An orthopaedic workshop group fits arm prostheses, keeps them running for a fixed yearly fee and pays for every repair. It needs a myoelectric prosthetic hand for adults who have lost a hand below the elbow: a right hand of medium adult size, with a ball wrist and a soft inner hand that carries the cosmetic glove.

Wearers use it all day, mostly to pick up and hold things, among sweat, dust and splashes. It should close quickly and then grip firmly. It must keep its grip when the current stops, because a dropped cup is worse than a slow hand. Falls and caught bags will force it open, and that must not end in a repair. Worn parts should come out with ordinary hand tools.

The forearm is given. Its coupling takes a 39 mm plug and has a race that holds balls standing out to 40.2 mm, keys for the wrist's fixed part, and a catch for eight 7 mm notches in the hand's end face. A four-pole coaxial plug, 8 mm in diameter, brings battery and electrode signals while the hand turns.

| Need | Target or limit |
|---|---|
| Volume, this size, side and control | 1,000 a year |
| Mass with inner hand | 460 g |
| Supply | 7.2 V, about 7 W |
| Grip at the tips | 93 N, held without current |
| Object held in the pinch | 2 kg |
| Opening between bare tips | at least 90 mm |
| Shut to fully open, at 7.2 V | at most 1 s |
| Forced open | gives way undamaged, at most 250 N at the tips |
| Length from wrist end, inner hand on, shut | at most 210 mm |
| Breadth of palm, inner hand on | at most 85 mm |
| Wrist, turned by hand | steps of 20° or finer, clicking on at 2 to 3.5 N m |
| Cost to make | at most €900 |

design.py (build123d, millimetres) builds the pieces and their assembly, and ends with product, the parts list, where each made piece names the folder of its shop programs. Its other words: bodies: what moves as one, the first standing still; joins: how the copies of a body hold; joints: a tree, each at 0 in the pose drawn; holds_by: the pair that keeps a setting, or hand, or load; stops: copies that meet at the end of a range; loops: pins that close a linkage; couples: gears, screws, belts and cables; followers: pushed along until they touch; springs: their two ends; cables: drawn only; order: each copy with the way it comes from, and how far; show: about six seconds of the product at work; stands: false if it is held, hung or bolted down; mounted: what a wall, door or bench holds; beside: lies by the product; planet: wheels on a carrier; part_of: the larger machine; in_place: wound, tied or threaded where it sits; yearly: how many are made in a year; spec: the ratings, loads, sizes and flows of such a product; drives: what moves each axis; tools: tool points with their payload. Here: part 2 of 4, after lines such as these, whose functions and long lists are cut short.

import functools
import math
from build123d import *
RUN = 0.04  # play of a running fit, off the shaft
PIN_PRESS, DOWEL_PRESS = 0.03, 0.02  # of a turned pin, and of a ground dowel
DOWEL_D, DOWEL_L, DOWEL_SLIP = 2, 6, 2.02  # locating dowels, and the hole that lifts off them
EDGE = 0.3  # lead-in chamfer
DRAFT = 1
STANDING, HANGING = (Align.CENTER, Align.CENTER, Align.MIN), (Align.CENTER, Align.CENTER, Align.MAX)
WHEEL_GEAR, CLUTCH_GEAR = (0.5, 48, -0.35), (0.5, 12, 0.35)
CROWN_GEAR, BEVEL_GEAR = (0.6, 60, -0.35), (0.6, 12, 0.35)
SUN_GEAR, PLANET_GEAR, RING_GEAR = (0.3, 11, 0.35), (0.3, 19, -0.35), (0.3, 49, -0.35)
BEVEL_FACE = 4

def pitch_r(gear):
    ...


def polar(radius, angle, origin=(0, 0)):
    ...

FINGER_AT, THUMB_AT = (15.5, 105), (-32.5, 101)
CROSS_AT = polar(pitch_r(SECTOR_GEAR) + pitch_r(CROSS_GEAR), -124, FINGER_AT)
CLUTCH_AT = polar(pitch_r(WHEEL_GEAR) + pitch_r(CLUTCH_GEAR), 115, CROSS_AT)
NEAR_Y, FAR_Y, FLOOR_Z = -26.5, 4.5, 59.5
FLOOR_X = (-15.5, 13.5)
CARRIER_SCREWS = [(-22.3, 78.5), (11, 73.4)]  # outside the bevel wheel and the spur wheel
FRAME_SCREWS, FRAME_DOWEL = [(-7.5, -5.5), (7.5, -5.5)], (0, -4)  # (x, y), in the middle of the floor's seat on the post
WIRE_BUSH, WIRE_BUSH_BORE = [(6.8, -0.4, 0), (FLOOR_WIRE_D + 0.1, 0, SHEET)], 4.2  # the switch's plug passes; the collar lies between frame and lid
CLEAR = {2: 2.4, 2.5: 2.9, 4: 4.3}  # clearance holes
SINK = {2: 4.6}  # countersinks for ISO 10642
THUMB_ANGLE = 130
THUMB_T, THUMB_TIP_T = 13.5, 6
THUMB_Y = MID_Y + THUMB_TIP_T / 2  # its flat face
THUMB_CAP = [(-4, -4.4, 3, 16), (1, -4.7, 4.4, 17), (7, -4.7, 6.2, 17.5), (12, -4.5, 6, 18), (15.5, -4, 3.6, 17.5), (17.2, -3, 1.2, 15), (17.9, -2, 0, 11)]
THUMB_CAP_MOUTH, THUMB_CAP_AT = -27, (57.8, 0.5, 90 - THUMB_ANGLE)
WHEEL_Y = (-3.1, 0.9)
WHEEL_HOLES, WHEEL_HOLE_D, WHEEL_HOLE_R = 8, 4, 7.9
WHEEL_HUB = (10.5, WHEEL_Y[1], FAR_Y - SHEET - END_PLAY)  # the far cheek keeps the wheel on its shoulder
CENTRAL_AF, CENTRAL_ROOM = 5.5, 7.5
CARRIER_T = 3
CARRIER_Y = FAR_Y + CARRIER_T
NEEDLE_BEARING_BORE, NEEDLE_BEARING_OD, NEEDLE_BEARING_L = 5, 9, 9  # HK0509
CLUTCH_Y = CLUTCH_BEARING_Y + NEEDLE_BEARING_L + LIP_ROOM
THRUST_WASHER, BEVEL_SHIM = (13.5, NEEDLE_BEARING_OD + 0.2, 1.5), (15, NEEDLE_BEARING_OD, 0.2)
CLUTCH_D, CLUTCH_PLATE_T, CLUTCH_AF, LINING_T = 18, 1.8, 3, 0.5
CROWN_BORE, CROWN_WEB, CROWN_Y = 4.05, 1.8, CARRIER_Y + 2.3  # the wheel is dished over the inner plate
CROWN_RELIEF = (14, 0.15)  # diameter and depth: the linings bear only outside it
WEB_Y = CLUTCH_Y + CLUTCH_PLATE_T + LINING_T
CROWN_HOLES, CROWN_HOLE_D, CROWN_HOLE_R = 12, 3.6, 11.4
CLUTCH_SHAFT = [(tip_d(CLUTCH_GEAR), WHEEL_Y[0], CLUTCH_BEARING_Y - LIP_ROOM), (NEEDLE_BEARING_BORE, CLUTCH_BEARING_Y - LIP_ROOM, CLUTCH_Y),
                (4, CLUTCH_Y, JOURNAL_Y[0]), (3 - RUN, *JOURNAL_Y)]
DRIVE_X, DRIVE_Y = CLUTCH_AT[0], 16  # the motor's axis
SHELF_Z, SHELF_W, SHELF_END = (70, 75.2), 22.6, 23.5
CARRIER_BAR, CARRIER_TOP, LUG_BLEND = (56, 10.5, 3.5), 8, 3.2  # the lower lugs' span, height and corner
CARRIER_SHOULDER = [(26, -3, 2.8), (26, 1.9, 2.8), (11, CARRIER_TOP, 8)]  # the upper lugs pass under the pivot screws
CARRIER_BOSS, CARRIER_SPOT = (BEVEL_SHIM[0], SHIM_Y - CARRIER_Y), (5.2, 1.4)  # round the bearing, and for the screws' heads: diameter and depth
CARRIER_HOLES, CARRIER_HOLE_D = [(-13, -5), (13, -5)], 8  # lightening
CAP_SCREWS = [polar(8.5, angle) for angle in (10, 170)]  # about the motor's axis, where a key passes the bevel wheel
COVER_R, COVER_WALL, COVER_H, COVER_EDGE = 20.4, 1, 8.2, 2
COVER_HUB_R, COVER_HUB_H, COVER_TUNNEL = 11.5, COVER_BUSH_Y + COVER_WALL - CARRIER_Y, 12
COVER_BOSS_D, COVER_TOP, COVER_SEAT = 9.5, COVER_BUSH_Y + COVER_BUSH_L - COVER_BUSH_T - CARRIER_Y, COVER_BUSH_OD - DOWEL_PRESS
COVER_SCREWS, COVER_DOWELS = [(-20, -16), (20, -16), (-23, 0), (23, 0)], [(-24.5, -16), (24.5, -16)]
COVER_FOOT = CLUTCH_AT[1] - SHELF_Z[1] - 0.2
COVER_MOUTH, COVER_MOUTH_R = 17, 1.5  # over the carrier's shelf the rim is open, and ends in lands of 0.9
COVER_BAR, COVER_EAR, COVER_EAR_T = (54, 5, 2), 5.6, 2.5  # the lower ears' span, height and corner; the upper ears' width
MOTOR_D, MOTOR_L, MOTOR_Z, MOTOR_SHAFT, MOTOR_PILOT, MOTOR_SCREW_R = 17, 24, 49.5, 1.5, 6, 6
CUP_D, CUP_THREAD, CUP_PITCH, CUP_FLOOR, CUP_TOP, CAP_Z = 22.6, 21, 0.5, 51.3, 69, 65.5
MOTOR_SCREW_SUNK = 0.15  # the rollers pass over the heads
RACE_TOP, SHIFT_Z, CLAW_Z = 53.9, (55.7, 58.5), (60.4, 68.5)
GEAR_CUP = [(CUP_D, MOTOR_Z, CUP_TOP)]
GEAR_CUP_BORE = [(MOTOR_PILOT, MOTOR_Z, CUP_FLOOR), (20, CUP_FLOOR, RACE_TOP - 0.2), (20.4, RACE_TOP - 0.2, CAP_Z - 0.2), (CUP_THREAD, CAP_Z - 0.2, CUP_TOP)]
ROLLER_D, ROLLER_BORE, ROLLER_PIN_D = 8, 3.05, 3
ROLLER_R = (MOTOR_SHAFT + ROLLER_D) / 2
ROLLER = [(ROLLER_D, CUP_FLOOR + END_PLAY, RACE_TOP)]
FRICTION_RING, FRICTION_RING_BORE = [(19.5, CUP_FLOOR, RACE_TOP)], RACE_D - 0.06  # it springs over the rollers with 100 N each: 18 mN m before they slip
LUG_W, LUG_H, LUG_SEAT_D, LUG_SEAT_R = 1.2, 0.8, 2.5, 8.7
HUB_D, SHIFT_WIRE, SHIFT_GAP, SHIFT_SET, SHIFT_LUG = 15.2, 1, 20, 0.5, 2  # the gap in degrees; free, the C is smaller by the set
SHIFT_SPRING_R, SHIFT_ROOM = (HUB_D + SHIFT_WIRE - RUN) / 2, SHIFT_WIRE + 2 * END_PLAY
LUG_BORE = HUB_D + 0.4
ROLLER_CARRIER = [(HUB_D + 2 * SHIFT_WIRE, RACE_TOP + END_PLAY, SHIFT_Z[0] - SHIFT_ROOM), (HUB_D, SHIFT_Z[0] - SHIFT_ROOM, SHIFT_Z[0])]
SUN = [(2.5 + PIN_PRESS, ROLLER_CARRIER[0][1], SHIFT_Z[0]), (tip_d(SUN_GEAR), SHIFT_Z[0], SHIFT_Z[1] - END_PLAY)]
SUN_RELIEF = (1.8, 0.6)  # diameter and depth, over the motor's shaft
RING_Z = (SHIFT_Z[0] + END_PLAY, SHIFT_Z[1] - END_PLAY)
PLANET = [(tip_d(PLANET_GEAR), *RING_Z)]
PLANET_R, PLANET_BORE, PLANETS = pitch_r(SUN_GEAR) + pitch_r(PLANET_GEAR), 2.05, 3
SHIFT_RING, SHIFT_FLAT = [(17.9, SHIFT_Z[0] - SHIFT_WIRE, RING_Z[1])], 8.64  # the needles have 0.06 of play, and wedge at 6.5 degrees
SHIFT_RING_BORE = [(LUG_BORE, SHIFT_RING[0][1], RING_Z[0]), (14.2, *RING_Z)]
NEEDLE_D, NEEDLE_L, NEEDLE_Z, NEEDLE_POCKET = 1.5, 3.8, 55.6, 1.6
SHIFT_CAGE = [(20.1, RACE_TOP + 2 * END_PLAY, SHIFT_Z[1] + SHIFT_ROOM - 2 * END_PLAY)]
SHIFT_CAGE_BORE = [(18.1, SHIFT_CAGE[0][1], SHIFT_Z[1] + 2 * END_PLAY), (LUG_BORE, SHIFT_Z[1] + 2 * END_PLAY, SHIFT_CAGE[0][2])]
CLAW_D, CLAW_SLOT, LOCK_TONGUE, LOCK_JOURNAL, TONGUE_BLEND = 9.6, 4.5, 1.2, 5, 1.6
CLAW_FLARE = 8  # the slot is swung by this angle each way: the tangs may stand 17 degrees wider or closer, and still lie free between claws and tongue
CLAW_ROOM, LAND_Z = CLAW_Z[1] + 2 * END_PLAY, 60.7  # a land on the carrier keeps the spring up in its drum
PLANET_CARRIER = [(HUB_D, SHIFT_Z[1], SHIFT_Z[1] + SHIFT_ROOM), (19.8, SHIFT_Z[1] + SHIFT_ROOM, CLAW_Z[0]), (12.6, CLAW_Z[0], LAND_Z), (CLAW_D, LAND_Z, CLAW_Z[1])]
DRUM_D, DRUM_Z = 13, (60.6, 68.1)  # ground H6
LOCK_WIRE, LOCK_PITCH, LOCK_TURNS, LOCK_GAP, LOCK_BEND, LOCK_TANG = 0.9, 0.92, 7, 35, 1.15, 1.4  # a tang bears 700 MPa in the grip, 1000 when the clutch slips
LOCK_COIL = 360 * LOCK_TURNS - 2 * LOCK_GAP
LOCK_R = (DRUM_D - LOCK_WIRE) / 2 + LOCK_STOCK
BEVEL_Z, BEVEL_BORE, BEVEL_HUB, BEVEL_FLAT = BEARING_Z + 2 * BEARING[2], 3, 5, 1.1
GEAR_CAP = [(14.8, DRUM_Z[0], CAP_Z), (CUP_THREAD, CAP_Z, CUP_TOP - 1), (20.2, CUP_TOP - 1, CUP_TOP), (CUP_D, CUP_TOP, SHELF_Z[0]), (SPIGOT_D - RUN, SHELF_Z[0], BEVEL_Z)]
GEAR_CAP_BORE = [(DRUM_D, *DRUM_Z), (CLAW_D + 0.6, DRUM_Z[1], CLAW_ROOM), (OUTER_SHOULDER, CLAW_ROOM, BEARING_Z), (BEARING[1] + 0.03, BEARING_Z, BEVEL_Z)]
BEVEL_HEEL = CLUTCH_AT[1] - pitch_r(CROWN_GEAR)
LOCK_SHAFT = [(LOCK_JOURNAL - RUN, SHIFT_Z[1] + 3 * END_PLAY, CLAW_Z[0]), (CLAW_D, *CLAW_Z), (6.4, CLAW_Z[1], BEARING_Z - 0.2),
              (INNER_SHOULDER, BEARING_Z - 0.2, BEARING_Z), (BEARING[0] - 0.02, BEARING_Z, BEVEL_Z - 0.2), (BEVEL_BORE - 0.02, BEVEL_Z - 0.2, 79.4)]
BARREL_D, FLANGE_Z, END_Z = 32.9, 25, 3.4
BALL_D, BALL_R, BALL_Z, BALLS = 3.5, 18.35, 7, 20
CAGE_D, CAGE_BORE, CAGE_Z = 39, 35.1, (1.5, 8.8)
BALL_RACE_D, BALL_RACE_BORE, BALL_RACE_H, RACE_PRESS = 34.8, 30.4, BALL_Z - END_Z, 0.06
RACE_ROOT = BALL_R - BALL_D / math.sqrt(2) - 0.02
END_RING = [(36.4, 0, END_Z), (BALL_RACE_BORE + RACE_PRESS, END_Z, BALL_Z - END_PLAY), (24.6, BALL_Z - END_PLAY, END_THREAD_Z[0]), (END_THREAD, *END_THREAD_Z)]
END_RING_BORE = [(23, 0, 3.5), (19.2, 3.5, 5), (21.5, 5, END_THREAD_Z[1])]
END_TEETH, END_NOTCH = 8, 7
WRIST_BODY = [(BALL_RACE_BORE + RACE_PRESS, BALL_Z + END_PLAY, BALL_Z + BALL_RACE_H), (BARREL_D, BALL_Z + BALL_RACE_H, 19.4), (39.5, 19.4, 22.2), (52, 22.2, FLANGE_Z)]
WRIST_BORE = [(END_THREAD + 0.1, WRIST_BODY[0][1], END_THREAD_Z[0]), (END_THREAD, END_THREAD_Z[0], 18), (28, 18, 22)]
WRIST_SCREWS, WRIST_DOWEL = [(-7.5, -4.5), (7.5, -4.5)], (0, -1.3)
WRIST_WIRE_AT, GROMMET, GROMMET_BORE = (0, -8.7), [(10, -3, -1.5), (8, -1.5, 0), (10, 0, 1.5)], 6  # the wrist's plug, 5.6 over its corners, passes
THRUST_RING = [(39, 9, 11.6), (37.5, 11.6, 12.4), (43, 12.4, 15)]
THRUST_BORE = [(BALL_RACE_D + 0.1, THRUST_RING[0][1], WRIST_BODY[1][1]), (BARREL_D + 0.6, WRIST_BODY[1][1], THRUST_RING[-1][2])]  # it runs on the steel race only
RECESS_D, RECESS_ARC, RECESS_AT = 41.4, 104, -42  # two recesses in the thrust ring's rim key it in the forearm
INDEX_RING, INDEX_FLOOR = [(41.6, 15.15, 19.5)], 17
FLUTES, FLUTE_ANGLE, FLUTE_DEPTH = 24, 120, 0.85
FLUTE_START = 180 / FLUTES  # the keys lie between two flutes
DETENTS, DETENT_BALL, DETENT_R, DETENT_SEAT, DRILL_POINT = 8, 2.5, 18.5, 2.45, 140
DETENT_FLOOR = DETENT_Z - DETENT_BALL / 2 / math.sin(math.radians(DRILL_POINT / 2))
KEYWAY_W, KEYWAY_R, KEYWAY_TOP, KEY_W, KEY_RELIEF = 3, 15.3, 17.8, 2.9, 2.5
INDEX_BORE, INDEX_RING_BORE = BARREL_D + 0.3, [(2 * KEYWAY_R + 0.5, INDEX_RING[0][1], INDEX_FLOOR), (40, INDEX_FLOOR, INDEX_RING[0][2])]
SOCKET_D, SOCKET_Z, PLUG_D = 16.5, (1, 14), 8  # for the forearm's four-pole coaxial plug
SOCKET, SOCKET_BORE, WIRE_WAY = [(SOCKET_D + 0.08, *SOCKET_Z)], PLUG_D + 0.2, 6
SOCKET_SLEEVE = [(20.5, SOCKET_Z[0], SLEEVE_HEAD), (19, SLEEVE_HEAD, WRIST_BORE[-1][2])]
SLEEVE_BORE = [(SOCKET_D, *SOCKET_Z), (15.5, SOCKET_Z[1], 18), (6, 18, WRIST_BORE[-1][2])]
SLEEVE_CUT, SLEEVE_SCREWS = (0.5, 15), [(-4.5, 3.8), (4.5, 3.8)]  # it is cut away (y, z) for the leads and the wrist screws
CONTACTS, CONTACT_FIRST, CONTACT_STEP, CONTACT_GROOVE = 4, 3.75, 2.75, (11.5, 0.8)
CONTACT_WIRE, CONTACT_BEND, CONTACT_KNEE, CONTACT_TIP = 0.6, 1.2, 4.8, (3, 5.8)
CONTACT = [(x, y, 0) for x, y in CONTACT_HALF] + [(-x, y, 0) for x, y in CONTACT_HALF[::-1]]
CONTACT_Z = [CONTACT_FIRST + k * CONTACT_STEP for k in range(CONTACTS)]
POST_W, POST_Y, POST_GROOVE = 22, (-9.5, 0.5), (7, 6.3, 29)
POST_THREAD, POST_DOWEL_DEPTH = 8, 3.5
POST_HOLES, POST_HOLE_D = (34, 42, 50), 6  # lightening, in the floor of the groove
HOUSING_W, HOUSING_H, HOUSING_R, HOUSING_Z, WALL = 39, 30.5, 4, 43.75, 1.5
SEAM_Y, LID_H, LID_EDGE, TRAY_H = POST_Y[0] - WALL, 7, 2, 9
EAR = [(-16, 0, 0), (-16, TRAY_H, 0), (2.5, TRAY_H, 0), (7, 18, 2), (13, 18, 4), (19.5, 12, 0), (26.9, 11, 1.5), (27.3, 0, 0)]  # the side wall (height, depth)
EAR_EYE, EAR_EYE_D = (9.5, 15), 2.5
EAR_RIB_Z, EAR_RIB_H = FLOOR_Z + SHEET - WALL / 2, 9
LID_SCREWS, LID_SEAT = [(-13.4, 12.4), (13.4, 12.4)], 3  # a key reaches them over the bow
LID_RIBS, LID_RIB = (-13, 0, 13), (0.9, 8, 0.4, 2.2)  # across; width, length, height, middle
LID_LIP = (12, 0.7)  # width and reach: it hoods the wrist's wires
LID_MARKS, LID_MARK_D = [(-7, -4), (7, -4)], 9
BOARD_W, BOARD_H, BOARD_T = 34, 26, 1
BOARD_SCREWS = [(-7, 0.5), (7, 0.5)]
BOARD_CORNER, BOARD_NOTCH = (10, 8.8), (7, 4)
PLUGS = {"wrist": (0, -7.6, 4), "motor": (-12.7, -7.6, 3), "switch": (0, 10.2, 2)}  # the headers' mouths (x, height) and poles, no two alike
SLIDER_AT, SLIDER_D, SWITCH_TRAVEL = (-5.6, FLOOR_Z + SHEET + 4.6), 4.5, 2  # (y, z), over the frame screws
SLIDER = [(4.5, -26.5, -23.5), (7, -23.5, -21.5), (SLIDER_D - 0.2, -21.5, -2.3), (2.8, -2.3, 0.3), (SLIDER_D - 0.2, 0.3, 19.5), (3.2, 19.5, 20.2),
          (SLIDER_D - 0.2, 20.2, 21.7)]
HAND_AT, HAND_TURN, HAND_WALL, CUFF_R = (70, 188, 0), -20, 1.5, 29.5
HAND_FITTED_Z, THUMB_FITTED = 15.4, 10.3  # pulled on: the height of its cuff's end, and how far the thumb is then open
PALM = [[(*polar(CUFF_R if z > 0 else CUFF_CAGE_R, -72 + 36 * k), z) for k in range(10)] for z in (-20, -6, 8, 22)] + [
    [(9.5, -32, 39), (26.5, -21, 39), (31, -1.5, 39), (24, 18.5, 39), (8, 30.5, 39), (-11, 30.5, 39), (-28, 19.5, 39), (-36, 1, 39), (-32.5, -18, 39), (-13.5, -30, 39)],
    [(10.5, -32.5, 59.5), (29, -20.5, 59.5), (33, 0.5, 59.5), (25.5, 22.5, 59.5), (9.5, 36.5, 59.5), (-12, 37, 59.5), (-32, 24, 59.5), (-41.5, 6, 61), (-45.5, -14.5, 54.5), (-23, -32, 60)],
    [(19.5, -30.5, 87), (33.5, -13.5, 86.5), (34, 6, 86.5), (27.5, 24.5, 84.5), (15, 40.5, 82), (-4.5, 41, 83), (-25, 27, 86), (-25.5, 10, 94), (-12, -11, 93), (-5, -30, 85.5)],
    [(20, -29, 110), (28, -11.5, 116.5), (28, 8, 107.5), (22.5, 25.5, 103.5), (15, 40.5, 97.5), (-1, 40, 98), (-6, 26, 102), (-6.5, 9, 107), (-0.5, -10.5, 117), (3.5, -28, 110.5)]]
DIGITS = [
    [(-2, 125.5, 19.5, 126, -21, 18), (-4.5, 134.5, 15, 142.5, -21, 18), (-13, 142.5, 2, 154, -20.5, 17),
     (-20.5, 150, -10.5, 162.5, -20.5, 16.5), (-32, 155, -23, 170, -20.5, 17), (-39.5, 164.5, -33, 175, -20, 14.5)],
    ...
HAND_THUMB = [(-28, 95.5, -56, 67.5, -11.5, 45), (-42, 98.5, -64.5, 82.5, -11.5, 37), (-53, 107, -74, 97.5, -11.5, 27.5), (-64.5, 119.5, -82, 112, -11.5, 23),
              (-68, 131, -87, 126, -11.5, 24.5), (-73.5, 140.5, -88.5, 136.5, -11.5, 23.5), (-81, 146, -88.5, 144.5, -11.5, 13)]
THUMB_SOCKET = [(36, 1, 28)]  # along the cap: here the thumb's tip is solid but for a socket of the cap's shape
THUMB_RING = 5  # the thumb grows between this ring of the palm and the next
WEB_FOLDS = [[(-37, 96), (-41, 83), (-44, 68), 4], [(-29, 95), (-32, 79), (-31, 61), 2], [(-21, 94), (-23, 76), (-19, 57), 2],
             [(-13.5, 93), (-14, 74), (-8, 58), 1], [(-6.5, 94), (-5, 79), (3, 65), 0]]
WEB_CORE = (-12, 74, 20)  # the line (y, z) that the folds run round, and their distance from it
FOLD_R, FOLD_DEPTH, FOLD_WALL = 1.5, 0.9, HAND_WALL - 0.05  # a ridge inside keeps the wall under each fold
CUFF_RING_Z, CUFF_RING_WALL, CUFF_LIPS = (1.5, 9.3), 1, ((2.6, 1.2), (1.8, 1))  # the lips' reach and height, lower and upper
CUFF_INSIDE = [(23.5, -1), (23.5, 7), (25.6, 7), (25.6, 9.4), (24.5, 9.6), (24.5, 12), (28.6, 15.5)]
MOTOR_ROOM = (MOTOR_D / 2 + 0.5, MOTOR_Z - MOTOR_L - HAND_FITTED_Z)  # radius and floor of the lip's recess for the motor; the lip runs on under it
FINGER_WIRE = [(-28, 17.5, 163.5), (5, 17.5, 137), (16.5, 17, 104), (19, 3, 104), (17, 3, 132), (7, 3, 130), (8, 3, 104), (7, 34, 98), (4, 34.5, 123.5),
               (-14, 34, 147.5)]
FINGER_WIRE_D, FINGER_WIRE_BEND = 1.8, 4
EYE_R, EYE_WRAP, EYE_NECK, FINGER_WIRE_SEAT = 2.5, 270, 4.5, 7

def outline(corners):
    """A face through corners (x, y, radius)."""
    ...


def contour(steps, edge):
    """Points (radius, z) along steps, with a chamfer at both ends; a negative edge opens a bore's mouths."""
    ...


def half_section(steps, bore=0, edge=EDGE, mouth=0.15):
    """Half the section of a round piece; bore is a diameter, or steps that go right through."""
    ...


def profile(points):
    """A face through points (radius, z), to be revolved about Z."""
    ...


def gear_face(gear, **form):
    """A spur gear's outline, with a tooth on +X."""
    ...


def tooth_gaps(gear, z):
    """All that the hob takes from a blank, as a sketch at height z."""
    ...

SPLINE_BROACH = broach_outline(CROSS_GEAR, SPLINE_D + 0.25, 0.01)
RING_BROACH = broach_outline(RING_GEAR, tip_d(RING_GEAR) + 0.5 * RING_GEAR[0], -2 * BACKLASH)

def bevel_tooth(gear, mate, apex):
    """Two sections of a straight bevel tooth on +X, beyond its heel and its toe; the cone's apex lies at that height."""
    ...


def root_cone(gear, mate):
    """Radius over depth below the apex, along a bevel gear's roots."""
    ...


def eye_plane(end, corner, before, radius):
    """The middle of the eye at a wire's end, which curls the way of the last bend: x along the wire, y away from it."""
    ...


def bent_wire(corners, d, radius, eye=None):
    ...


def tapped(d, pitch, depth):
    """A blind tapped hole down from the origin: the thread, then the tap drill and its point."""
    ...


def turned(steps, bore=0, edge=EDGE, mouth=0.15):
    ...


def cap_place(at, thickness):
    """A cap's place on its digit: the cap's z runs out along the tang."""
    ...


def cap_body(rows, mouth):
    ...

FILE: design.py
def make_spur_wheel():
    with BuildPart() as wheel:
        with BuildSketch(Plane.XY.offset(WHEEL_Y[0])):
            add(gear_face(WHEEL_GEAR))
            with PolarLocations(WHEEL_HOLE_R, WHEEL_HOLES):
                Circle(WHEEL_HOLE_D / 2, mode=Mode.SUBTRACT)
        extrude(amount=WHEEL_Y[1] - WHEEL_Y[0])
        revolve(half_section([WHEEL_HUB], edge=0), Axis.Z)
        with BuildSketch():
            Polygon(*SPLINE_BROACH, align=None)
        extrude(amount=5, both=True, mode=Mode.SUBTRACT)
    return wheel.part


def make_clutch_shaft():
    with BuildPart() as shaft:
        revolve(half_section(CLUTCH_SHAFT), Axis.Z)
        extrude(tooth_gaps(CLUTCH_GEAR, WHEEL_Y[0]), amount=CLUTCH_SHAFT[0][2] - WHEEL_Y[0], mode=Mode.SUBTRACT)
        with Locations((0, 0, CLUTCH_Y)), PolarLocations(CLUTCH_AF / 2, 2, 90):
            Box(2, 6, 20, align=(Align.MIN, Align.CENTER, Align.MIN), mode=Mode.SUBTRACT)
    return shaft.part


def make_clutch_plate():
    with BuildPart() as plate:
        Cylinder(CLUTCH_D / 2, CLUTCH_PLATE_T, align=STANDING)
        with BuildSketch():
            Circle(2.05)
            Rectangle(5, CLUTCH_AF + 0.1, mode=Mode.INTERSECT)
        extrude(amount=CLUTCH_PLATE_T, mode=Mode.SUBTRACT)
    return plate.part


def make_thrust_washer():
    return ring(*THRUST_WASHER)


def make_clutch_lining():
    return ring(CLUTCH_D, 4.2, LINING_T)


def crown_web(stock=0):
    """Points (radius, z) from the bore outward, on the back and the front of the bevel wheel's web: a relief, and a face for each lining."""
    back, bore, (relief, depth) = WEB_Y - CROWN_Y, CROWN_BORE / 2 - stock, CROWN_RELIEF
    return [[(bore, z - way * depth), (relief / 2 - depth, z - way * depth), (relief / 2 + stock, z + way * stock), (CLUTCH_D / 2 + 0.3, z + way * stock)]
            for z, way in ((back, -1), (back + CROWN_WEB, 1))]


def make_bevel_wheel(stock=0):
    """stock: left for grinding on the clutch faces and in the bore."""
    apex, slope = DRIVE_Y - CROWN_Y, root_cone(CROWN_GEAR, BEVEL_GEAR)
    heel, toe, (back, front) = pitch_r(CROWN_GEAR), pitch_r(CROWN_GEAR) - BEVEL_FACE, crown_web(stock)
    with BuildPart() as tooth:
        loft(bevel_tooth(CROWN_GEAR, BEVEL_GEAR, apex), ruled=True)
        revolve(profile([(toe - 0.2, 0), (heel + 0.1, 0), (heel - 0.1, apex), (toe + 0.2, apex)]), Axis.Z, mode=Mode.INTERSECT)
    with BuildPart() as wheel:
        rim, inner = heel + 0.2, toe - 0.3
        revolve(profile([*back, (toe, 0), (rim + 0.05, 0), (rim, apex - rim / slope), (inner, apex - inner / slope), (inner - 1.2, apex - inner / slope), *front[::-1]]), Axis.Z)
        with PolarLocations(0, CROWN_GEAR[1]):
            add(tooth.part)
        with PolarLocations(CROWN_HOLE_R, CROWN_HOLES):
            Hole(CROWN_HOLE_D / 2)
    return wheel.part


def make_bevel_pinion():
    apex, slope, toe = CLUTCH_AT[1], root_cone(BEVEL_GEAR, CROWN_GEAR), BEVEL_HEEL + BEVEL_FACE
    with BuildPart() as tooth:
        loft(bevel_tooth(BEVEL_GEAR, CROWN_GEAR, apex), ruled=True)
        with Locations((0, 0, BEVEL_HEEL)):
            Cylinder(10, BEVEL_FACE, align=STANDING, mode=Mode.INTERSECT)
    with BuildPart() as pinion:
        revolve(profile([(0, BEVEL_Z), (BEVEL_HUB / 2, BEVEL_Z), (BEVEL_HUB / 2 + 0.4, BEVEL_HEEL), ((apex - BEVEL_HEEL) * slope, BEVEL_HEEL),
                         ((apex - toe) * slope, toe), (0, toe)]), Axis.Z)
        with PolarLocations(0, BEVEL_GEAR[1], 180 / BEVEL_GEAR[1]):
            add(tooth.part)
        with BuildSketch(Plane.XY.offset(BEVEL_Z)):
            Circle(BEVEL_BORE / 2 + 0.02)
            with Locations((BEVEL_FLAT + 0.02, 0)):
                Rectangle(2, 4, align=(Align.MIN, Align.CENTER), mode=Mode.SUBTRACT)
        extrude(amount=10, mode=Mode.SUBTRACT)
    return pinion.part


def corners_on(sketch, radius):
    """Where a circle about the origin meets the rest of a sketch."""
    return sketch.vertices().filter_by(lambda v: abs(math.hypot(v.X, v.Y) - radius) < 0.001 and abs(v.Y) > 0.001)


def carrier_plate():
    """The carrier's plate about the clutch shaft, x across and y up."""
    with BuildSketch() as plate:
        Circle(COVER_R)
        Rectangle(50, 30, align=(Align.CENTER, Align.MIN), mode=Mode.SUBTRACT)
        add(outline(CARRIER_SHOULDER + [(-x, y, r) for x, y, r in CARRIER_SHOULDER[::-1]]))
        with Locations((0, SHELF_Z[0] - CLUTCH_AT[1])):
            RectangleRounded(*CARRIER_BAR, align=(Align.CENTER, Align.MIN))
        fillet(corners_on(plate, COVER_R), LUG_BLEND)
    return plate.sketch


def make_drive_carrier():
    """Its origin lies on the clutch shaft's axis; Y and Z run as in the hand."""
    low, high = (z - CLUTCH_AT[1] for z in SHELF_Z)
    with BuildPart() as carrier:
        extrude(Plane.XZ.offset(-CARRIER_Y) * carrier_plate(), amount=CARRIER_T)
        with Locations((0, CARRIER_Y, low)):
            Box(SHELF_W, SHELF_END - CARRIER_Y, high - low, align=(Align.CENTER, Align.MIN, Align.MIN))
        with Locations((0, DRIVE_Y, high)):
            Hole((GEAR_CAP[-1][0] + RUN) / 2, 10)
            with Locations(*CAP_SCREWS):
                CounterSinkHole(CLEAR[2] / 2, SINK[2] / 2, 10, 90)
        with Locations(Plane((0, CARRIER_Y, 0), x_dir=(1, 0, 0), z_dir=(0, 1, 0))):
            Cylinder(CARRIER_BOSS[0] / 2, CARRIER_BOSS[1], align=STANDING)
            Hole((NEEDLE_BEARING_OD - DOWEL_PRESS) / 2, CARRIER_T)
            with Locations(*[(x - CLUTCH_AT[0], CLUTCH_AT[1] - z) for x, z in CARRIER_SCREWS]):
                CounterBoreHole(CLEAR[2.5] / 2, CARRIER_SPOT[0] / 2, CARRIER_SPOT[1], CARRIER_T)
            with Locations((CROSS_AT[0] - CLUTCH_AT[0], CLUTCH_AT[1] - CROSS_AT[1])):  # the central nut's washer clocks the carrier
                Hole(CENTRAL_ROOM / 2, CARRIER_T)
            for places, d in ((COVER_SCREWS, 2), (COVER_DOWELS, DOWEL_D), (CARRIER_HOLES, CARRIER_HOLE_D)):
                with Locations(*[(x, -z) for x, z in places]):
                    Hole(d / 2, CARRIER_T)
    return carrier.part


def cover_hub(inset=0):
    """The plan of the cover's hub and of its tunnel over the bevel pinion, or with an inset the room in them; +y points down to the motor."""
    with BuildSketch() as hub:
        Circle(COVER_HUB_R - inset)
        Rectangle(COVER_TUNNEL - 2 * inset, 1.5 * COVER_R, align=(Align.CENTER, Align.MIN))
        fillet(corners_on(hub, COVER_HUB_R - inset), COVER_TUNNEL / 2 + inset)
    return hub.sketch


def cover_plan():
    """The cover's rim with its four ears."""
    with BuildSketch() as plan:
        Circle(COVER_R)
        with Locations((0, COVER_FOOT)):
            Rectangle(2 * COVER_R, COVER_R, align=(Align.CENTER, Align.MIN), mode=Mode.SUBTRACT)
            RectangleRounded(*COVER_BAR, align=(Align.CENTER, Align.MAX))
        SlotCenterPoint((0, 0), COVER_SCREWS[-1], COVER_EAR)
        fillet(corners_on(plan, COVER_R), LUG_BLEND)
    return plan.sketch


def cover_body(inset):
    """The wheel cover's outside, or with an inset the room in it."""
    with BuildPart() as body:
        Cylinder(COVER_R - inset, COVER_H - inset, align=STANDING)
        fillet(body.edges().sort_by(Axis.Z)[-1], COVER_EDGE - inset)
        extrude(cover_hub(inset), amount=COVER_HUB_H - inset)
    return body.part


def make_wheel_cover():
    """Its face, the bush's seat and the dowel holes are cut in one set-up."""
    with BuildPart() as cover:
        add(cover_body(0))
        split(bisect_by=Plane.XZ.offset(-COVER_FOOT))
        extrude(cover_plan(), amount=COVER_EAR_T)
        Cylinder(COVER_BOSS_D / 2, COVER_TOP, align=STANDING)
        add(cover_body(COVER_WALL), mode=Mode.SUBTRACT)
        with BuildSketch(Plane.XZ):
            RectangleRounded(COVER_MOUTH, 2 * (COVER_H - COVER_WALL), COVER_MOUTH_R)
        extrude(amount=-COVER_R, mode=Mode.SUBTRACT)
        Hole(COVER_SEAT / 2)
        for places, d in ((COVER_SCREWS, CLEAR[2]), (COVER_DOWELS, DOWEL_SLIP)):
            with Locations(*[(x, -z) for x, z in places]):
                Hole(d / 2)
    return cover.part


# ======== Gear cartridge
def make_gear_cup():
    with BuildPart() as cup:
        revolve(half_section(GEAR_CUP, GEAR_CUP_BORE, 0.2), Axis.Z)
        with Locations((0, 0, CUP_FLOOR)), PolarLocations(MOTOR_SCREW_R, 2, 90):
            CounterSinkHole(CLEAR[2] / 2, SINK[2] / 2 + MOTOR_SCREW_SUNK, 3, 90)
        with Locations((0, 0, CUP_FLOOR)), PolarLocations(LUG_SEAT_R, 2):
            Hole(LUG_SEAT_D / 2, LUG_H + 0.2)
    return cup.part


def make_friction_ring():
    """It floats and flexes on the rollers; two lugs in the cup's floor keep it from turning."""
    with BuildPart() as race:
        revolve(half_section([(FRICTION_RING[0][0], CUP_FLOOR - LUG_H, RACE_TOP)], FRICTION_RING_BORE, 0.1, 0.2), Axis.Z)
        with Locations((0, 0, CUP_FLOOR)), PolarLocations(LUG_W / 2, 2, 90):
            Box(10, 20, LUG_H, align=(Align.MIN, Align.CENTER, Align.MAX), mode=Mode.SUBTRACT)
    return race.part


def make_roller():
    return turned(ROLLER, ROLLER_BORE, 0.2)


def make_roller_carrier():
    with BuildPart() as carrier:
        revolve(half_section(ROLLER_CARRIER, SUN[0][0] - PIN_PRESS, 0.1, 0.1), Axis.Z)
        with Locations((0, 0, SHIFT_Z[0])), PolarLocations(ROLLER_R, PLANETS):
            Hole((ROLLER_PIN_D - DOWEL_PRESS) / 2, 3)
    return carrier.part


def make_shift_spring():
    with BuildPart() as spring:
        with BuildSketch(Plane.XZ.rotated((0, 0, SHIFT_GAP / 2))):
            with Locations((SHIFT_SPRING_R, 0)):
                Circle(SHIFT_WIRE / 2)
        revolve(axis=Axis.Z, revolution_arc=360 - SHIFT_GAP)
    return spring.part


def make_sun():
    with BuildPart() as sun:
        revolve(half_section(SUN, edge=0.15), Axis.Z)
        extrude(tooth_gaps(SUN_GEAR, SHIFT_Z[0]), amount=5, mode=Mode.SUBTRACT)
        with Locations((0, 0, SUN[0][1])):
            Cylinder(SUN_RELIEF[0] / 2, SUN_RELIEF[1], align=STANDING, mode=Mode.SUBTRACT)
    return sun.part


def make_planet():
    with BuildPart() as planet:
        revolve(half_section(PLANET, PLANET_BORE, 0.15, 0), Axis.Z)
        extrude(tooth_gaps(PLANET_GEAR, SHIFT_Z[0]), amount=5, mode=Mode.SUBTRACT)
    return planet.part


def make_shift_ring():
    """The lower shift spring drags it round with the sun: high gear. Above 1.6 N m at the jaws it runs back, and the needles wedge on its flats: low gear."""
    with BuildPart() as shift:
        revolve(half_section(SHIFT_RING, SHIFT_RING_BORE, 0.1, 0), Axis.Z)
        with BuildSketch(Plane.XY.offset(RING_Z[0])):  # all but the lug
            Circle(SHIFT_RING[0][0])
            Rectangle(10, SHIFT_LUG, align=(Align.MIN, Align.CENTER), mode=Mode.SUBTRACT)
        extrude(amount=-SHIFT_ROOM, mode=Mode.SUBTRACT)
        with BuildSketch(Plane.XY.offset(RING_Z[0])):
            Polygon(*RING_BROACH, align=None)
            with PolarLocations(SHIFT_FLAT, PLANETS, 60):
                Rectangle(3, 12, align=(Align.MIN, Align.CENTER))
        extrude(amount=5, mode=Mode.SUBTRACT)
    return shift.part


def cage_mouth():
    """The shift cage's bore round its lug."""
    with BuildSketch() as mouth:
        Circle(SHIFT_CAGE_BORE[0][0] / 2)
        Rectangle(10, SHIFT_LUG, align=(Align.MIN, Align.CENTER), mode=Mode.SUBTRACT)
        fillet(mouth.vertices().group_by(Axis.X)[-1], NEEDLE_POCKET / 2)
        Circle(LUG_BORE / 2)
    return mouth.sketch


def make_shift_cage():
    """Dragged by the upper shift spring the way that the motor turns, it sets the needles to stop the ring from running back. They stand in its pockets."""
    with BuildPart() as cage:
        revolve(half_section(SHIFT_CAGE, SHIFT_CAGE_BORE, 0.1, 0), Axis.Z)
        extrude(Plane.XY.offset(SHIFT_Z[1]) * cage_mouth(), amount=SHIFT_ROOM, mode=Mode.SUBTRACT)
        with BuildSketch(Plane.XY.offset(NEEDLE_Z)):
            with PolarLocations(SHIFT_FLAT, PLANETS, 60):
                Rectangle(3, NEEDLE_POCKET, align=(Align.MIN, Align.CENTER))
        extrude(amount=5, mode=Mode.SUBTRACT)
    return cage.part


def make_planet_carrier():
    """Its claws draw the lock spring's tangs together, which frees the spring either way."""
    with BuildPart() as carrier:
        revolve(half_section(PLANET_CARRIER, LOCK_JOURNAL, 0.15), Axis.Z)
        with Locations((0, 0, CLAW_Z[0])):
            with Locations(Rotation(0, 0, -CLAW_FLARE), Rotation(0, 0, CLAW_FLARE)):
                Box(DRUM_D, CLAW_SLOT, 10, align=STANDING, mode=Mode.SUBTRACT)
            with PolarLocations(PLANET_R, PLANETS):
                Hole((DOWEL_D - DOWEL_PRESS) / 2)
    return carrier.part


def make_lock_spring():
    rise, centre = LOCK_PITCH * LOCK_COIL / 360, polar(LOCK_R - LOCK_BEND, LOCK_GAP)
    hook = [(centre[0] - LOCK_TANG * k / 4, centre[1] + LOCK_BEND) for k in (4, 3, 2, 1)] + [polar(LOCK_BEND, 90 - (90 + LOCK_GAP) * k / 6, centre) for k in range(6)]
    hook = [(x, 2 * centre[1] - y) for x, y in hook]
    count = LOCK_COIL // 6
    coils = [(*polar(LOCK_R, LOCK_GAP + LOCK_COIL * k / count), rise * k / count) for k in range(count + 1)]
    line = Edge.make_spline([*((x, y, 0) for x, y in hook), *coils, *((x, -y, rise) for x, y in hook[::-1])])
    with BuildPart() as spring:
        with BuildSketch(Plane(line @ 0, z_dir=line % 0)):
            Circle(LOCK_WIRE / 2)
        sweep(path=Wire([line.trim(k / 24, (k + 1) / 24) for k in range(24)]))
        Cylinder(DRUM_D / 2, 4 * rise, mode=Mode.INTERSECT)  # ground
    return spring.part


def lock_tongue(reach):
    """The section of journal and tongue, which reaches so far to each side."""
    with BuildSketch() as tongue:
        Rectangle(2 * reach, LOCK_TONGUE)
        Circle(LOCK_SHAFT[0][0] / 2)
        fillet(corners_on(tongue, LOCK_SHAFT[0][0] / 2), TONGUE_BLEND)
    return tongue.sketch

def make_lock_shaft():
    """Its tongue lies between the tangs: a load on the jaws spreads them and locks the spring in the drum."""
    with BuildPart() as shaft:
        revolve(half_section(LOCK_SHAFT, edge=0.15), Axis.Z)
        with BuildSketch(Plane.XY.offset(CLAW_Z[0])):
            Circle(DRUM_D)
            add(lock_tongue(CLAW_D), mode=Mode.SUBTRACT)
        extrude(amount=CLAW_ROOM - CLAW_Z[0], mode=Mode.SUBTRACT)
        with Locations((BEVEL_FLAT, 0, BEVEL_Z)):
            Box(2, 4, 10, align=(Align.MIN, Align.CENTER, Align.MIN), mode=Mode.SUBTRACT)
    return shaft.part


def make_lock_drum():
    with BuildPart() as drum:
        revolve(half_section(GEAR_CAP, GEAR_CAP_BORE), Axis.Z)
        with Locations((0, 0, SHELF_Z[0])), Locations(*CAP_SCREWS):
            Hole(1, 6)
    return drum.part


# ======== Wrist
def make_wrist_body():
    with BuildPart() as body:
        revolve(half_section(WRIST_BODY, edge=0.5), Axis.Z)
        rim = body.edges().filter_by(GeomType.CIRCLE).group_by(SortBy.RADIUS)[-1]
        chamfer(rim.sort_by(Axis.Z)[0], EDGE)  # the inner hand's lip is drawn over this edge
        revolve(profile([(0, WRIST_BORE[0][1]), *contour(WRIST_BORE, -EDGE)[:-2], (WRIST_BORE[-1][0] / 2, WRIST_BORE[-1][2]), (0, WRIST_BORE[-1][2])]), Axis.Z, mode=Mode.SUBTRACT)
        with BuildSketch(*[Plane((way * KEYWAY_R, 0, 0), x_dir=(0, 0, 1), z_dir=(way, 0, 0)) for way in (-1, 1)]):
            SlotCenterPoint((WRIST_BODY[1][1] + 3, 0), (KEYWAY_TOP, 0), KEYWAY_W)
        extrude(amount=3, mode=Mode.SUBTRACT)
        with Locations((0, 0, FLANGE_Z)):
            for places, d in ((WRIST_SCREWS, CLEAR[4]), (SLEEVE_SCREWS, CLEAR[2.5]), ([WRIST_DOWEL], DOWEL_SLIP)):
                with Locations(*places):
                    Hole(d / 2, 5)
            with Locations(WRIST_WIRE_AT):
                CounterBoreHole(GROMMET[1][0] / 2, GROMMET[2][0] / 2, GROMMET[2][2], 5)
    return body.part


def race_section(stock=0):
    """Points (radius, z) round a race, from the plane of the balls; stock is left for grinding on cone and bore."""
    bore, root, rim = BALL_RACE_BORE / 2 - stock, RACE_ROOT + stock, BALL_RACE_D / 2
    return [(bore, 0), (root, 0), (rim, rim - root), (rim, BALL_RACE_H), (BALL_RACE_BORE / 2 + EDGE, BALL_RACE_H), (bore, BALL_RACE_H - EDGE - stock)]


def make_ball_race():
    with BuildPart() as race:
        revolve(profile(race_section()), Axis.Z)
    return race.part


def thrust_rim():
    """What the two recesses leave of the thrust ring."""
    with BuildSketch() as rim:
        Circle(RECESS_D / 2)
        with PolarLocations(0, 2, RECESS_AT):
            Polygon((0, 0), polar(40, RECESS_ARC / 2), polar(40, 180 - RECESS_ARC / 2), align=None)
        fillet(rim.vertices().filter_by(lambda v: abs(math.hypot(v.X, v.Y) - RECESS_D / 2) < 0.01 and abs(v.Y) > 0.01), 2.1)
    return rim.sketch


def make_thrust_ring():
    """It lies on the upper race, and carries the ratchet's balls in drilled seats."""
    seat, top = DETENT_SEAT / 2, THRUST_RING[-1][2]
    with BuildPart() as thrust:
        revolve(half_section(THRUST_RING, THRUST_BORE), Axis.Z)
        extrude(thrust_rim(), amount=top, mode=Mode.INTERSECT)
        with PolarLocations(DETENT_R, DETENTS, FLUTE_START):
            add(Solid.revolve(profile([(0, DETENT_FLOOR), (seat, DETENT_FLOOR + seat / math.tan(math.radians(DRILL_POINT / 2))), (seat, top), (0, top)]), 360, Axis.Z),
                mode=Mode.SUBTRACT)
    return thrust.part


def index_bore():
    """The index ring's bore with its two keys, relieved for the cutter."""
    with BuildSketch() as bore:
        Circle(INDEX_BORE / 2)
        Rectangle(2 * INDEX_BORE, KEY_W, mode=Mode.SUBTRACT)
        Circle(INDEX_RING_BORE[0][0] / 2)
        with GridLocations(0, KEY_W + KEY_RELIEF, 1, 2):
            SlotCenterToCenter(INDEX_BORE, KEY_RELIEF)
    return bore.sketch


def make_index_ring():
    """It slides on the body's keyways; its skirt covers the springs."""
    half = FLUTE_DEPTH * math.tan(math.radians(FLUTE_ANGLE / 2))
    with BuildPart() as flute:
        with BuildSketch(Plane.YZ.offset(KEYWAY_R - 1)):
            Polygon((-half, 0), (half, 0), (0, FLUTE_DEPTH), align=None)
        extrude(amount=8)
    with BuildPart() as index:
        revolve(half_section(INDEX_RING, INDEX_RING_BORE, 0.1, 0.1), Axis.Z)
        extrude(index_bore(), amount=INDEX_FLOOR, mode=Mode.SUBTRACT)
        with Locations((0, 0, INDEX_RING[0][1])), PolarLocations(0, FLUTES, FLUTE_START):
            add(flute.part, mode=Mode.SUBTRACT)
    return index.part


def make_ball_cage():
    """Its pockets hold the balls outward, and are open upward and inward."""
    (z0, z1), pocket = CAGE_Z, BALL_D / 2 + 0.05
    lean, recess = (z1 - z0) * math.tan(math.radians(DRAFT)), END_RING[0][0] / 2 + 0.2
    half = [(pocket - 0.03, -pocket, pocket - 0.05), (pocket + 0.05, 3, 0)]
    with BuildPart() as seat:
        revolve(Plane.YZ * outline([(0, -pocket, 0), *half, (0, 3, 0)]), -Axis.Z, 180)
        extrude(Plane.YZ * outline(half + [(-y, z, r) for y, z, r in half[::-1]]), amount=-BALL_D / 2)
    with BuildPart() as cage:
        revolve(profile([(recess + 0.05, z0), (CAGE_D / 2, z0), (CAGE_D / 2 - lean, z1), (CAGE_BORE / 2 + lean, z1), (CAGE_BORE / 2, END_Z), (recess, END_Z)]), Axis.Z)
        with Locations((0, 0, BALL_Z)), PolarLocations(BALL_R, BALLS):
            add(seat.part, mode=Mode.SUBTRACT)
    return cage.part


def make_end_ring():
    """At the end of the hand's turn the forearm's coupling holds its teeth: turning on unscrews it and frees the balls, turning back locks them."""
    with BuildPart() as end:
        revolve(half_section(END_RING, END_RING_BORE), Axis.Z)
        with PolarLocations(0, END_TEETH):
            Box(20, END_NOTCH, CAGE_Z[0], align=(Align.MIN, Align.CENTER, Align.MIN), mode=Mode.SUBTRACT)
    return end.part


def make_socket_sleeve():
    with BuildPart() as sleeve:
        revolve(half_section(SOCKET_SLEEVE, SLEEVE_BORE, mouth=EDGE), Axis.Z)
        with Locations((0, *SLEEVE_CUT)):
            Box(20, 20, 10, align=(Align.CENTER, Align.MAX, Align.MIN), mode=Mode.SUBTRACT)
        with Locations(*[(*at, SLEEVE_BORE[-1][2]) for at in SLEEVE_SCREWS]):
            Hole(1.25, 5)
    return sleeve.part


def make_socket():
    """Two flats in each groove break into the bore; the flat along it is the leads' way."""
    with BuildPart() as socket:
        revolve(half_section(SOCKET, SOCKET_BORE, mouth=EDGE), Axis.Z)
        with BuildSketch(*[Plane.XY.offset(z) for z in CONTACT_Z]):
            Circle(SOCKET_D)
            Circle(CONTACT_GROOVE[0] / 2, mode=Mode.SUBTRACT)
            with PolarLocations((PLUG_D - CONTACT_WIRE) / 2, 2):
                Rectangle(5, SOCKET_D, align=(Align.MIN, Align.CENTER))
        extrude(amount=CONTACT_GROOVE[1] / 2, both=True, mode=Mode.SUBTRACT)
        with Locations((0, -WIRE_WAY, CONTACT_FIRST)):
            Box(SOCKET_D, 5, 20, align=(Align.CENTER, Align.MAX, Align.MIN), mode=Mode.SUBTRACT)
    return socket.part


def make_contact_spring():
    return bent_wire(CONTACT, CONTACT_WIRE, CONTACT_BEND)


# ======== Post, housing, board and switch
def make_post():
    width, depth, length = POST_GROOVE
    with BuildPart() as post:
        with Locations((0, POST_Y[0], FLANGE_Z)):
            Box(POST_W, POST_Y[1] - POST_Y[0], FLOOR_Z - FLANGE_Z, align=(Align.CENTER, Align.MIN, Align.MIN))
        with BuildSketch(Plane.XZ.offset(-POST_Y[0])):  # the wires' way
            with Locations((0, FLANGE_Z)):
                SlotOverall(2 * length, width, rotation=90)
        extrude(amount=-depth, mode=Mode.SUBTRACT)
        with Locations(*[Location((0, POST_Y[0], z), (90, 0, 0)) for z in POST_HOLES]):
            Hole(POST_HOLE_D / 2)
        for screws, dowel_at, z, flip in ((FRAME_SCREWS, FRAME_DOWEL, FLOOR_Z, 0), (WRIST_SCREWS, WRIST_DOWEL, FLANGE_Z, 180)):
            with Locations(*[Location((*at, z), (flip, 0, 0)) for at in screws]):
                add(tapped(4, 0.7, POST_THREAD), mode=Mode.SUBTRACT)
            with Locations((*dowel_at, z)):
                Hole((DOWEL_D - DOWEL_PRESS) / 2, POST_DOWEL_DEPTH)
        with Locations(*[Location((x, POST_Y[0], HOUSING_Z + z), (90, 0, 0)) for x, z in BOARD_SCREWS]):
            add(tapped(2, 0.4, 5), mode=Mode.SUBTRACT)
    return post.part


def housing_moulding():
    """It lies on the post, z toward the little finger and y down; its side walls rise as ears that guide the slider."""
    with BuildPart() as housing:
        with BuildSketch():
            RectangleRounded(HOUSING_W, HOUSING_H, HOUSING_R)
            Rectangle(HOUSING_W, 30, align=(Align.CENTER, Align.MAX))
        extrude(amount=20, taper=DRAFT / 2)
        with BuildSketch(Plane.XY.offset(WALL)):
            with Locations((0, HOUSING_H / 2 - WALL)):
                RectangleRounded(HOUSING_W - 2 * WALL - 0.4, 60, HOUSING_R - WALL, align=(Align.CENTER, Align.MAX))
        extrude(amount=20, taper=-DRAFT / 2, mode=Mode.SUBTRACT)
        extrude(Plane.YZ * outline([(-z, depth, r) for z, depth, r in EAR]), amount=HOUSING_W, both=True, mode=Mode.INTERSECT)
        with Locations((0, -HOUSING_H / 2, 0)):  # room for the frame
            Box(HOUSING_W - 2 * WALL - 0.4, 20, WALL, align=(Align.CENTER, Align.MAX, Align.MIN), mode=Mode.SUBTRACT)
        with BuildSketch(Plane.XY.offset(WALL)):  # room for the post
            Rectangle(POST_W + 0.3, HOUSING_H + 2)
        extrude(amount=20, taper=-DRAFT, mode=Mode.SUBTRACT)
        with Locations((0, HOUSING_H / 2, 0)):  # the wrist's wires
            Box(POST_GROOVE[0], 12, 10, mode=Mode.SUBTRACT)
        with BuildSketch():  # ribs pass a push on the slider to the frame
            for x, side in zip(FLOOR_X, (Align.MAX, Align.MIN)):
                with Locations((x + math.copysign(0.2, x), HOUSING_Z - EAR_RIB_Z)):
                    Rectangle(HOUSING_W / 2 - 1 - abs(x), WALL, align=(side, Align.CENTER))
        extrude(amount=EAR_RIB_H, taper=DRAFT / 2)
        with Locations(*[(x, -z, WALL) for x, z in LID_SCREWS]):
            Cone(2.3, 2.2, 4, align=STANDING)
        with Locations(*[(x, -z) for x, z in BOARD_SCREWS]):
            Hole(CLEAR[2] / 2)
        with Locations(*[(x, -z) for x, z in LID_SCREWS]):
            Hole(0.7)
    return housing.part


def make_housing():
    with BuildPart() as housing:
        add(housing_moulding())
        with Locations(*[(x, -z) for x, z in LID_SCREWS]):
            Hole(1)
        with Locations(Location((0, HOUSING_Z - SLIDER_AT[1], SLIDER_AT[0] - SEAM_Y), (0, 90, 0))):
            Hole(SLIDER_D / 2)
        with Locations(Location((0, -EAR_EYE[0], EAR_EYE[1]), (0, 90, 0))):
            Hole(EAR_EYE_D / 2)
    return housing.part


def lid_room():
    with BuildPart() as room:
        with BuildSketch():
            RectangleRounded(HOUSING_W - 2 * WALL, HOUSING_H - 2 * WALL, HOUSING_R - WALL)
        extrude(amount=LID_H - WALL, taper=DRAFT)
        fillet(room.edges().group_by(Axis.Z)[-1], LID_EDGE - WALL)
        with BuildSketch():
            for x, z in LID_SCREWS:
                with Locations((x + math.copysign(2, x), z + 2)):
                    RectangleRounded(10.2, 10.2, 3.1)
        extrude(amount=LID_H, taper=-DRAFT, mode=Mode.SUBTRACT)
        for x, z, poles in PLUGS.values():  # notches for the wires
            with BuildSketch():
                with Locations((x, math.copysign(HOUSING_H / 2, z))):
                    Rectangle(poles + 1.5, 5)
            extrude(amount=4.2, taper=3)
    return room.part


def make_lid():
    """z toward the thumb side, y up."""
    with BuildPart() as lid:
        with BuildSketch():
            RectangleRounded(HOUSING_W, HOUSING_H, HOUSING_R)
        extrude(amount=LID_H, taper=DRAFT)
        fillet(lid.edges().group_by(Axis.Z)[-1], LID_EDGE)
        with BuildSketch():
            with Locations((0, -HOUSING_H / 2 - LID_LIP[1])):
                RectangleRounded(LID_LIP[0], 2 * WALL, LID_LIP[1], align=(Align.CENTER, Align.MIN))
        extrude(amount=LID_H - LID_EDGE, taper=DRAFT)
        add(lid_room(), mode=Mode.SUBTRACT)
        with BuildSketch(Plane.XY.offset(LID_H)):
            with Locations(*[(x, LID_RIB[3]) for x in LID_RIBS]):
                SlotOverall(LID_RIB[1], LID_RIB[0], rotation=90)
        extrude(amount=LID_RIB[2])
        with Locations(*[(x, z, LID_H) for x, z in LID_MARKS]):
            Cylinder(LID_MARK_D / 2, 0.6, mode=Mode.SUBTRACT)
        with BuildSketch(Plane.XY.offset(LID_SEAT)):
            for x, z in LID_SCREWS:
                SlotCenterPoint((x, z + 3), (x, z), 4.2)
        extrude(amount=LID_H, taper=-DRAFT, mode=Mode.SUBTRACT)
        with Locations(*LID_SCREWS):
            Hole(CLEAR[2] / 2)
    return lid.part


def board_outline():
    x, z, (cx, cz), (wide, deep) = BOARD_W / 2, BOARD_H / 2, BOARD_CORNER, BOARD_NOTCH
    half = [(wide / 2, deep - z, 1), (wide / 2, -z, 0.5), (x, -z, 2), (x, cz, 0.5), (cx, cz, 3), (cx, z, 0.5)]
    return outline(half + [(-a, b, r) for a, b, r in half[::-1]])


def make_board():
    with BuildPart() as board:
        extrude(board_outline(), amount=BOARD_T)
        with Locations(*BOARD_SCREWS):
            Hole(1.1)
    return board.part


def make_wire_bush():
    return turned(WIRE_BUSH, WIRE_BUSH_BORE, 0.2)


def make_slider():
    return turned(SLIDER)


# ======== Inner hand: a smooth skin over a cage of four-sided cells (Catmull-Clark)
def hand_cage():
    """Points on the skin, and the cells between them."""
    points, cells = [], []

    def ring_of(places):
        points.extend(Vector(*p) for p in places)
        return list(range(len(points) - len(places), len(points)))

    def band(a, b, leave=()):
        cells.extend((a[k - 1], a[k], b[k], b[k - 1]) for k in range(len(a)) if k not in leave)

    def close(a):
        cells.extend((a[k], a[k + 1], a[-k - 2], a[-k - 1]) for k in range(len(a) // 2 - 1))

    def digit(root, rows, angles):
        for x0, z0, x1, z1, y, width in rows:
            spots = [polar(0.53, a) for a in angles]
            following = ring_of([(x0 + (x1 - x0) * (0.5 + u), y + width * v, z0 + (z1 - z0) * (0.5 + u)) for u, v in spots])
            band(root, following)
            root = following
        close(root)

    rings = [ring_of(places) for places in PALM]
    close(rings[0][::-1])
    for k in range(len(rings) - 1):
        band(rings[k], rings[k + 1], (8, 9) if k == THUMB_RING else ())
    for k, rows in enumerate(DIGITS):
        digit([rings[-1][i] for i in (k, k + 1, 8 - k, 9 - k)], rows, (-45, 45, 135, 225))
    digit(rings[THUMB_RING][7:] + rings[THUMB_RING + 1][:6:-1], HAND_THUMB, (60, 0, -60, -120, 180, 120))
    return points, cells


def mean(vectors):
    return sum(vectors, Vector()) / len(vectors)


def corners_of(cells):
    """Each cell from each of its corners."""
    return [cell[k:] + cell[:k] for cell in cells for k in range(4)]


def patch_points(points, cells):
    """The inner control point at each cell's corner, by the edge that leaves it, and the point of the skin under each cage point."""
    fans = {}
    for corner in corners_of(cells):
        fans.setdefault(corner[0], []).append(corner)
    inner = {(a, b): (points[a] * len(fan) + (points[b] + points[d]) * 2 + points[c]) / (len(fan) + 5) for fan in fans.values() for a, b, c, d in fan}
    return inner, [mean([inner[corner[:2]] for corner in fans[k]]) for k in range(len(points))]


def through(targets, cells):
    """The cage whose skin passes through the targets."""
    points = targets
    for _ in range(6):
        points = [p + t - s if t.Z > 0 else p for p, t, s in zip(points, targets, patch_points(points, cells)[1])]
    return points


def refined(points, cells):
    """Each cell split in four; the skin stays the same."""
    middle = {corner[:2]: k // 4 for k, corner in enumerate(corners_of(cells))}
    centres, near, on_edge = [mean([points[k] for k in cell]) for cell in cells], {}, {}
    for a, b in middle:
        near.setdefault(a, []).append(points[b] + centres[middle[a, b]])
    fine = [(mean(near[k]) + p * (len(near[k]) - 2)) / len(near[k]) for k, p in enumerate(points)] + centres
    for a, b in middle:
        if a < b:
            on_edge[a, b] = on_edge[b, a] = len(fine)
            fine.append(mean([points[a], points[b], centres[middle[a, b]], centres[middle[b, a]]]))
    return fine, [(a, on_edge[a, b], len(points) + middle[a, b], on_edge[d, a]) for a, b, _, d in corners_of(cells)]


@functools.cache
def hand_body(inset=0):
    """The solid inside the skin, or inside a surface that lies so much under it."""
    targets, cells = hand_cage()
    points, cells = refined(through(targets, cells), cells)
    if inset:
        skin, normals = patch_points(points, cells)[1], [Vector()] * len(points)
        for a, b, _, d in corners_of(cells):
            normals[a] += (skin[b] - skin[a]).cross(skin[d] - skin[a]).normalized()
        points = [p - n.normalized() * inset for p, n in zip(points, normals)]
    inner, skin = patch_points(points, cells)
    side = {(a, b): (inner[a, b] + inner[a, c]) / 2 for a, c, _, b in corners_of(cells)}
    return Solid(Shell([Face.make_bezier_surface([[skin[a], side[a, d], side[d, a], skin[d]], [side[a, b], inner[a, b], inner[d, a], side[d, c]],
                                                  [side[b, a], inner[b, c], inner[c, d], side[c, d]], [skin[b], side[b, c], side[c, b], skin[c]]]) for a, b, c, d in cells]))


def web_fold(crest, flank_at, end, beyond, radius=FOLD_R):
    """A round groove over the web, which fades out on the thumb side and in the palm."""
    course, spots = Edge.make_three_point_arc(*((x, 0, z) for x, z in (crest, flank_at, end))), []
    last = 90 + math.degrees(math.atan2(WEB_CORE[1] - end[1], WEB_CORE[2]))
    for k in range(-beyond, 9):
        share = abs(k) / 8
        start, out = Vector((course @ share ** 1.4).X, *WEB_CORE[:2]), Vector(0, *polar(1, 90 + last * k / 8))
        hits = [hit for hit in hand_body().find_intersection_points(Axis(start, out)) if (hit[0] - start).dot(out) > 0]
        point, normal = min(hits, key=lambda hit: (hit[0] - start).length)
        spots.append(point + normal * (FOLD_R - FOLD_DEPTH + (FOLD_DEPTH + 0.3) * ((2 * k + beyond - 8) / (8 + beyond)) ** 6))
    path = Edge.make_spline(spots)
    return Solid.sweep(Face(Wire.make_circle(radius, Plane(path @ 0, z_dir=path % 0))), path)


def cuff_section(outside):
    """The cuff ring's section with its two lips, reaching out to that radius."""
    (z0, z1), ((reach0, high0), (reach1, high1)), back = CUFF_RING_Z, CUFF_LIPS, CUFF_R - CUFF_RING_WALL
    return profile([(outside, z0), (outside, z1), (CUFF_R - reach1, z1), (CUFF_R - reach1, z1 - high1), (back, z1 - high1), (back, z0 + high0),
                    (CUFF_R - reach0, z0 + high0), (CUFF_R - reach0, z0)])


@functools.cache
def hand_outside():
    with BuildPart() as hand:
        add(hand_body(), clean=False)
        add([*(web_fold(*fold) for fold in WEB_FOLDS), Solid.revolve(cuff_section(CUFF_R + 2), 360, Axis.Z),
             Solid.make_cylinder(2 * CUFF_R, 50, Plane.XY.offset(-50))], clean=False, mode=Mode.SUBTRACT)
    return hand.part


def finger_tip():
    """What is solid round an eye of the finger wire, about the eye's middle."""
    rim = EYE_R + (FINGER_WIRE_D + RUN) / 2
    with BuildPart() as tip:
        with BuildSketch(Plane.YZ.offset(-FINGER_WIRE_SEAT)):
            Circle(8)
        extrude(amount=2 * FINGER_WIRE_SEAT)
        with BuildSketch():
            Circle(rim)
            with Locations((0, -rim)):
                Rectangle(2 * FINGER_WIRE_SEAT, EYE_NECK, align=(Align.MAX, Align.MIN))
        extrude(amount=(FINGER_WIRE_D + RUN) / 2, both=True, mode=Mode.SUBTRACT)
    return tip.part


def thumb_tip():
    """What is solid round the thumb's cap, where that stands once the inner hand is pulled on."""
    with BuildPart() as tip:
        revolve(half_section(THUMB_SOCKET, edge=0), Axis.Z)
        add(cap_body(THUMB_CAP, 0), mode=Mode.SUBTRACT)
    return Pos(0, 0, -HAND_FITTED_Z) * facing(THUMB_AT, THUMB_Y, THUMB_ANGLE + THUMB_FITTED) * cap_place(THUMB_CAP_AT, THUMB_TIP_T) * tip.part


@functools.cache
def hand_room():
    tips = [thumb_tip(), *(eye_plane(*ends, EYE_R).location * finger_tip() for ends in (FINGER_WIRE[:3], FINGER_WIRE[:-4:-1]))]
    with BuildPart() as room:
        add(hand_body(HAND_WALL), clean=False)
        cuff = Solid.revolve(profile([(0, -50), (0, -1), *CUFF_INSIDE, (40, CUFF_INSIDE[-1][1]), (40, -50)]), 360, Axis.Z)
        cuff -= Solid.make_cylinder(MOTOR_ROOM[0], 10, Plane((DRIVE_X, DRIVE_Y, MOTOR_ROOM[1])))
        add([cuff, *tips, *(web_fold(*fold, FOLD_R + FOLD_WALL) for fold in WEB_FOLDS)], clean=False, mode=Mode.SUBTRACT)
    return room.part


def make_inner_hand():
    with BuildPart() as hand:
        add(hand_outside(), clean=False)
        add(hand_room(), clean=False, mode=Mode.SUBTRACT)
    return hand.part


def make_finger_wire():
    return bent_wire(FINGER_WIRE, FINGER_WIRE_D, FINGER_WIRE_BEND, (EYE_R, EYE_WRAP))


def make_cuff_ring():
    with BuildPart() as cuff:
        revolve(cuff_section(CUFF_R + 0.2), Axis.Z)
    return cuff.part


# ======== Bought parts
def ring(outside, inside, height):
    return turned([(outside, 0, height)], inside, 0, 0)


def screw_shank(d, length, top=0):
    return turned([(d, -length, top)], edge=0.12 * d).fuse(Solid.make_cylinder(d / 2, 1, Plane.XY.offset(top - 1)))


def hexagon(across, z):
    with BuildSketch(Plane.XY.offset(z)) as sketch:
        RegularPolygon(across / 2, 6, major_radius=False)
    return sketch.sketch


def countersunk_screw(d, length):
    """ISO 10642"""
    with BuildPart() as screw:
        add(screw_shank(d, length))
        Cone(d / 2, 1.12 * d, 0.62 * d, align=HANGING)
        extrude(hexagon(0.65 * d, 0), amount=-0.44 * d, mode=Mode.SUBTRACT)
    return screw.part


def cap_screw(d, length):
    """ISO 4762"""
    head, key = {2: (3.8, 1.5), 2.5: (4.5, 2), 4: (7, 3)}[d]
    with BuildPart() as screw:
        add(screw_shank(d, length))
        Cylinder(head / 2, d, align=STANDING)
        chamfer(screw.edges().sort_by(Axis.Z)[-1], d / 10)
        extrude(hexagon(key, d), amount=-0.55 * d, mode=Mode.SUBTRACT)
    return screw.part


def button_screw(d, length):
    """ISO 7380"""
    head, height, key = {2.5: (4.7, 1.4, 1.5), 4: (7.6, 2.2, 2.5)}[d]
    with BuildPart() as screw:
        add(screw_shank(d, length))
        with BuildSketch(Plane.XZ):
            with BuildLine():
                rim = Polyline((0.2 * head, height), (0, height), (0, 0), (head / 2, 0), (head / 2, 0.15 * height))
                RadiusArc(rim @ 0, rim @ 1, 0.55 * head)
            make_face()
        revolve(axis=Axis.Z)
        extrude(hexagon(key, height), amount=-0.6 * height, mode=Mode.SUBTRACT)
    return screw.part


def make_pivot_screw():
    """DIN 921 M3 x 6"""
    with BuildPart() as screw:
        add(screw_shank(3, 6))
        Cylinder(4, 2, align=STANDING)
        fillet(screw.edges().sort_by(Axis.Z)[-1], 1)
        with Locations((0, 0, 2)):
            Box(10, 0.8, 0.9, align=HANGING, mode=Mode.SUBTRACT)
    return screw.part


def nut(d, across, height):
    with BuildPart() as piece:
        revolve(half_section([(1.16 * across, 0, height)], d, 0.4, 0), Axis.Z)
        extrude(hexagon(across, 0), amount=height, mode=Mode.INTERSECT)
    return piece.part


def make_slider_clip():
    """DIN 6799 3.2"""
    with BuildPart() as clip:
        add(ring(7, 3.2, 0.6))
        Box(4, 2.7, 2, align=(Align.MIN, Align.CENTER, Align.CENTER), mode=Mode.SUBTRACT)
    return clip.part


def dowel(d, length):
    return turned([(d, 0, length)], edge=d / 10)
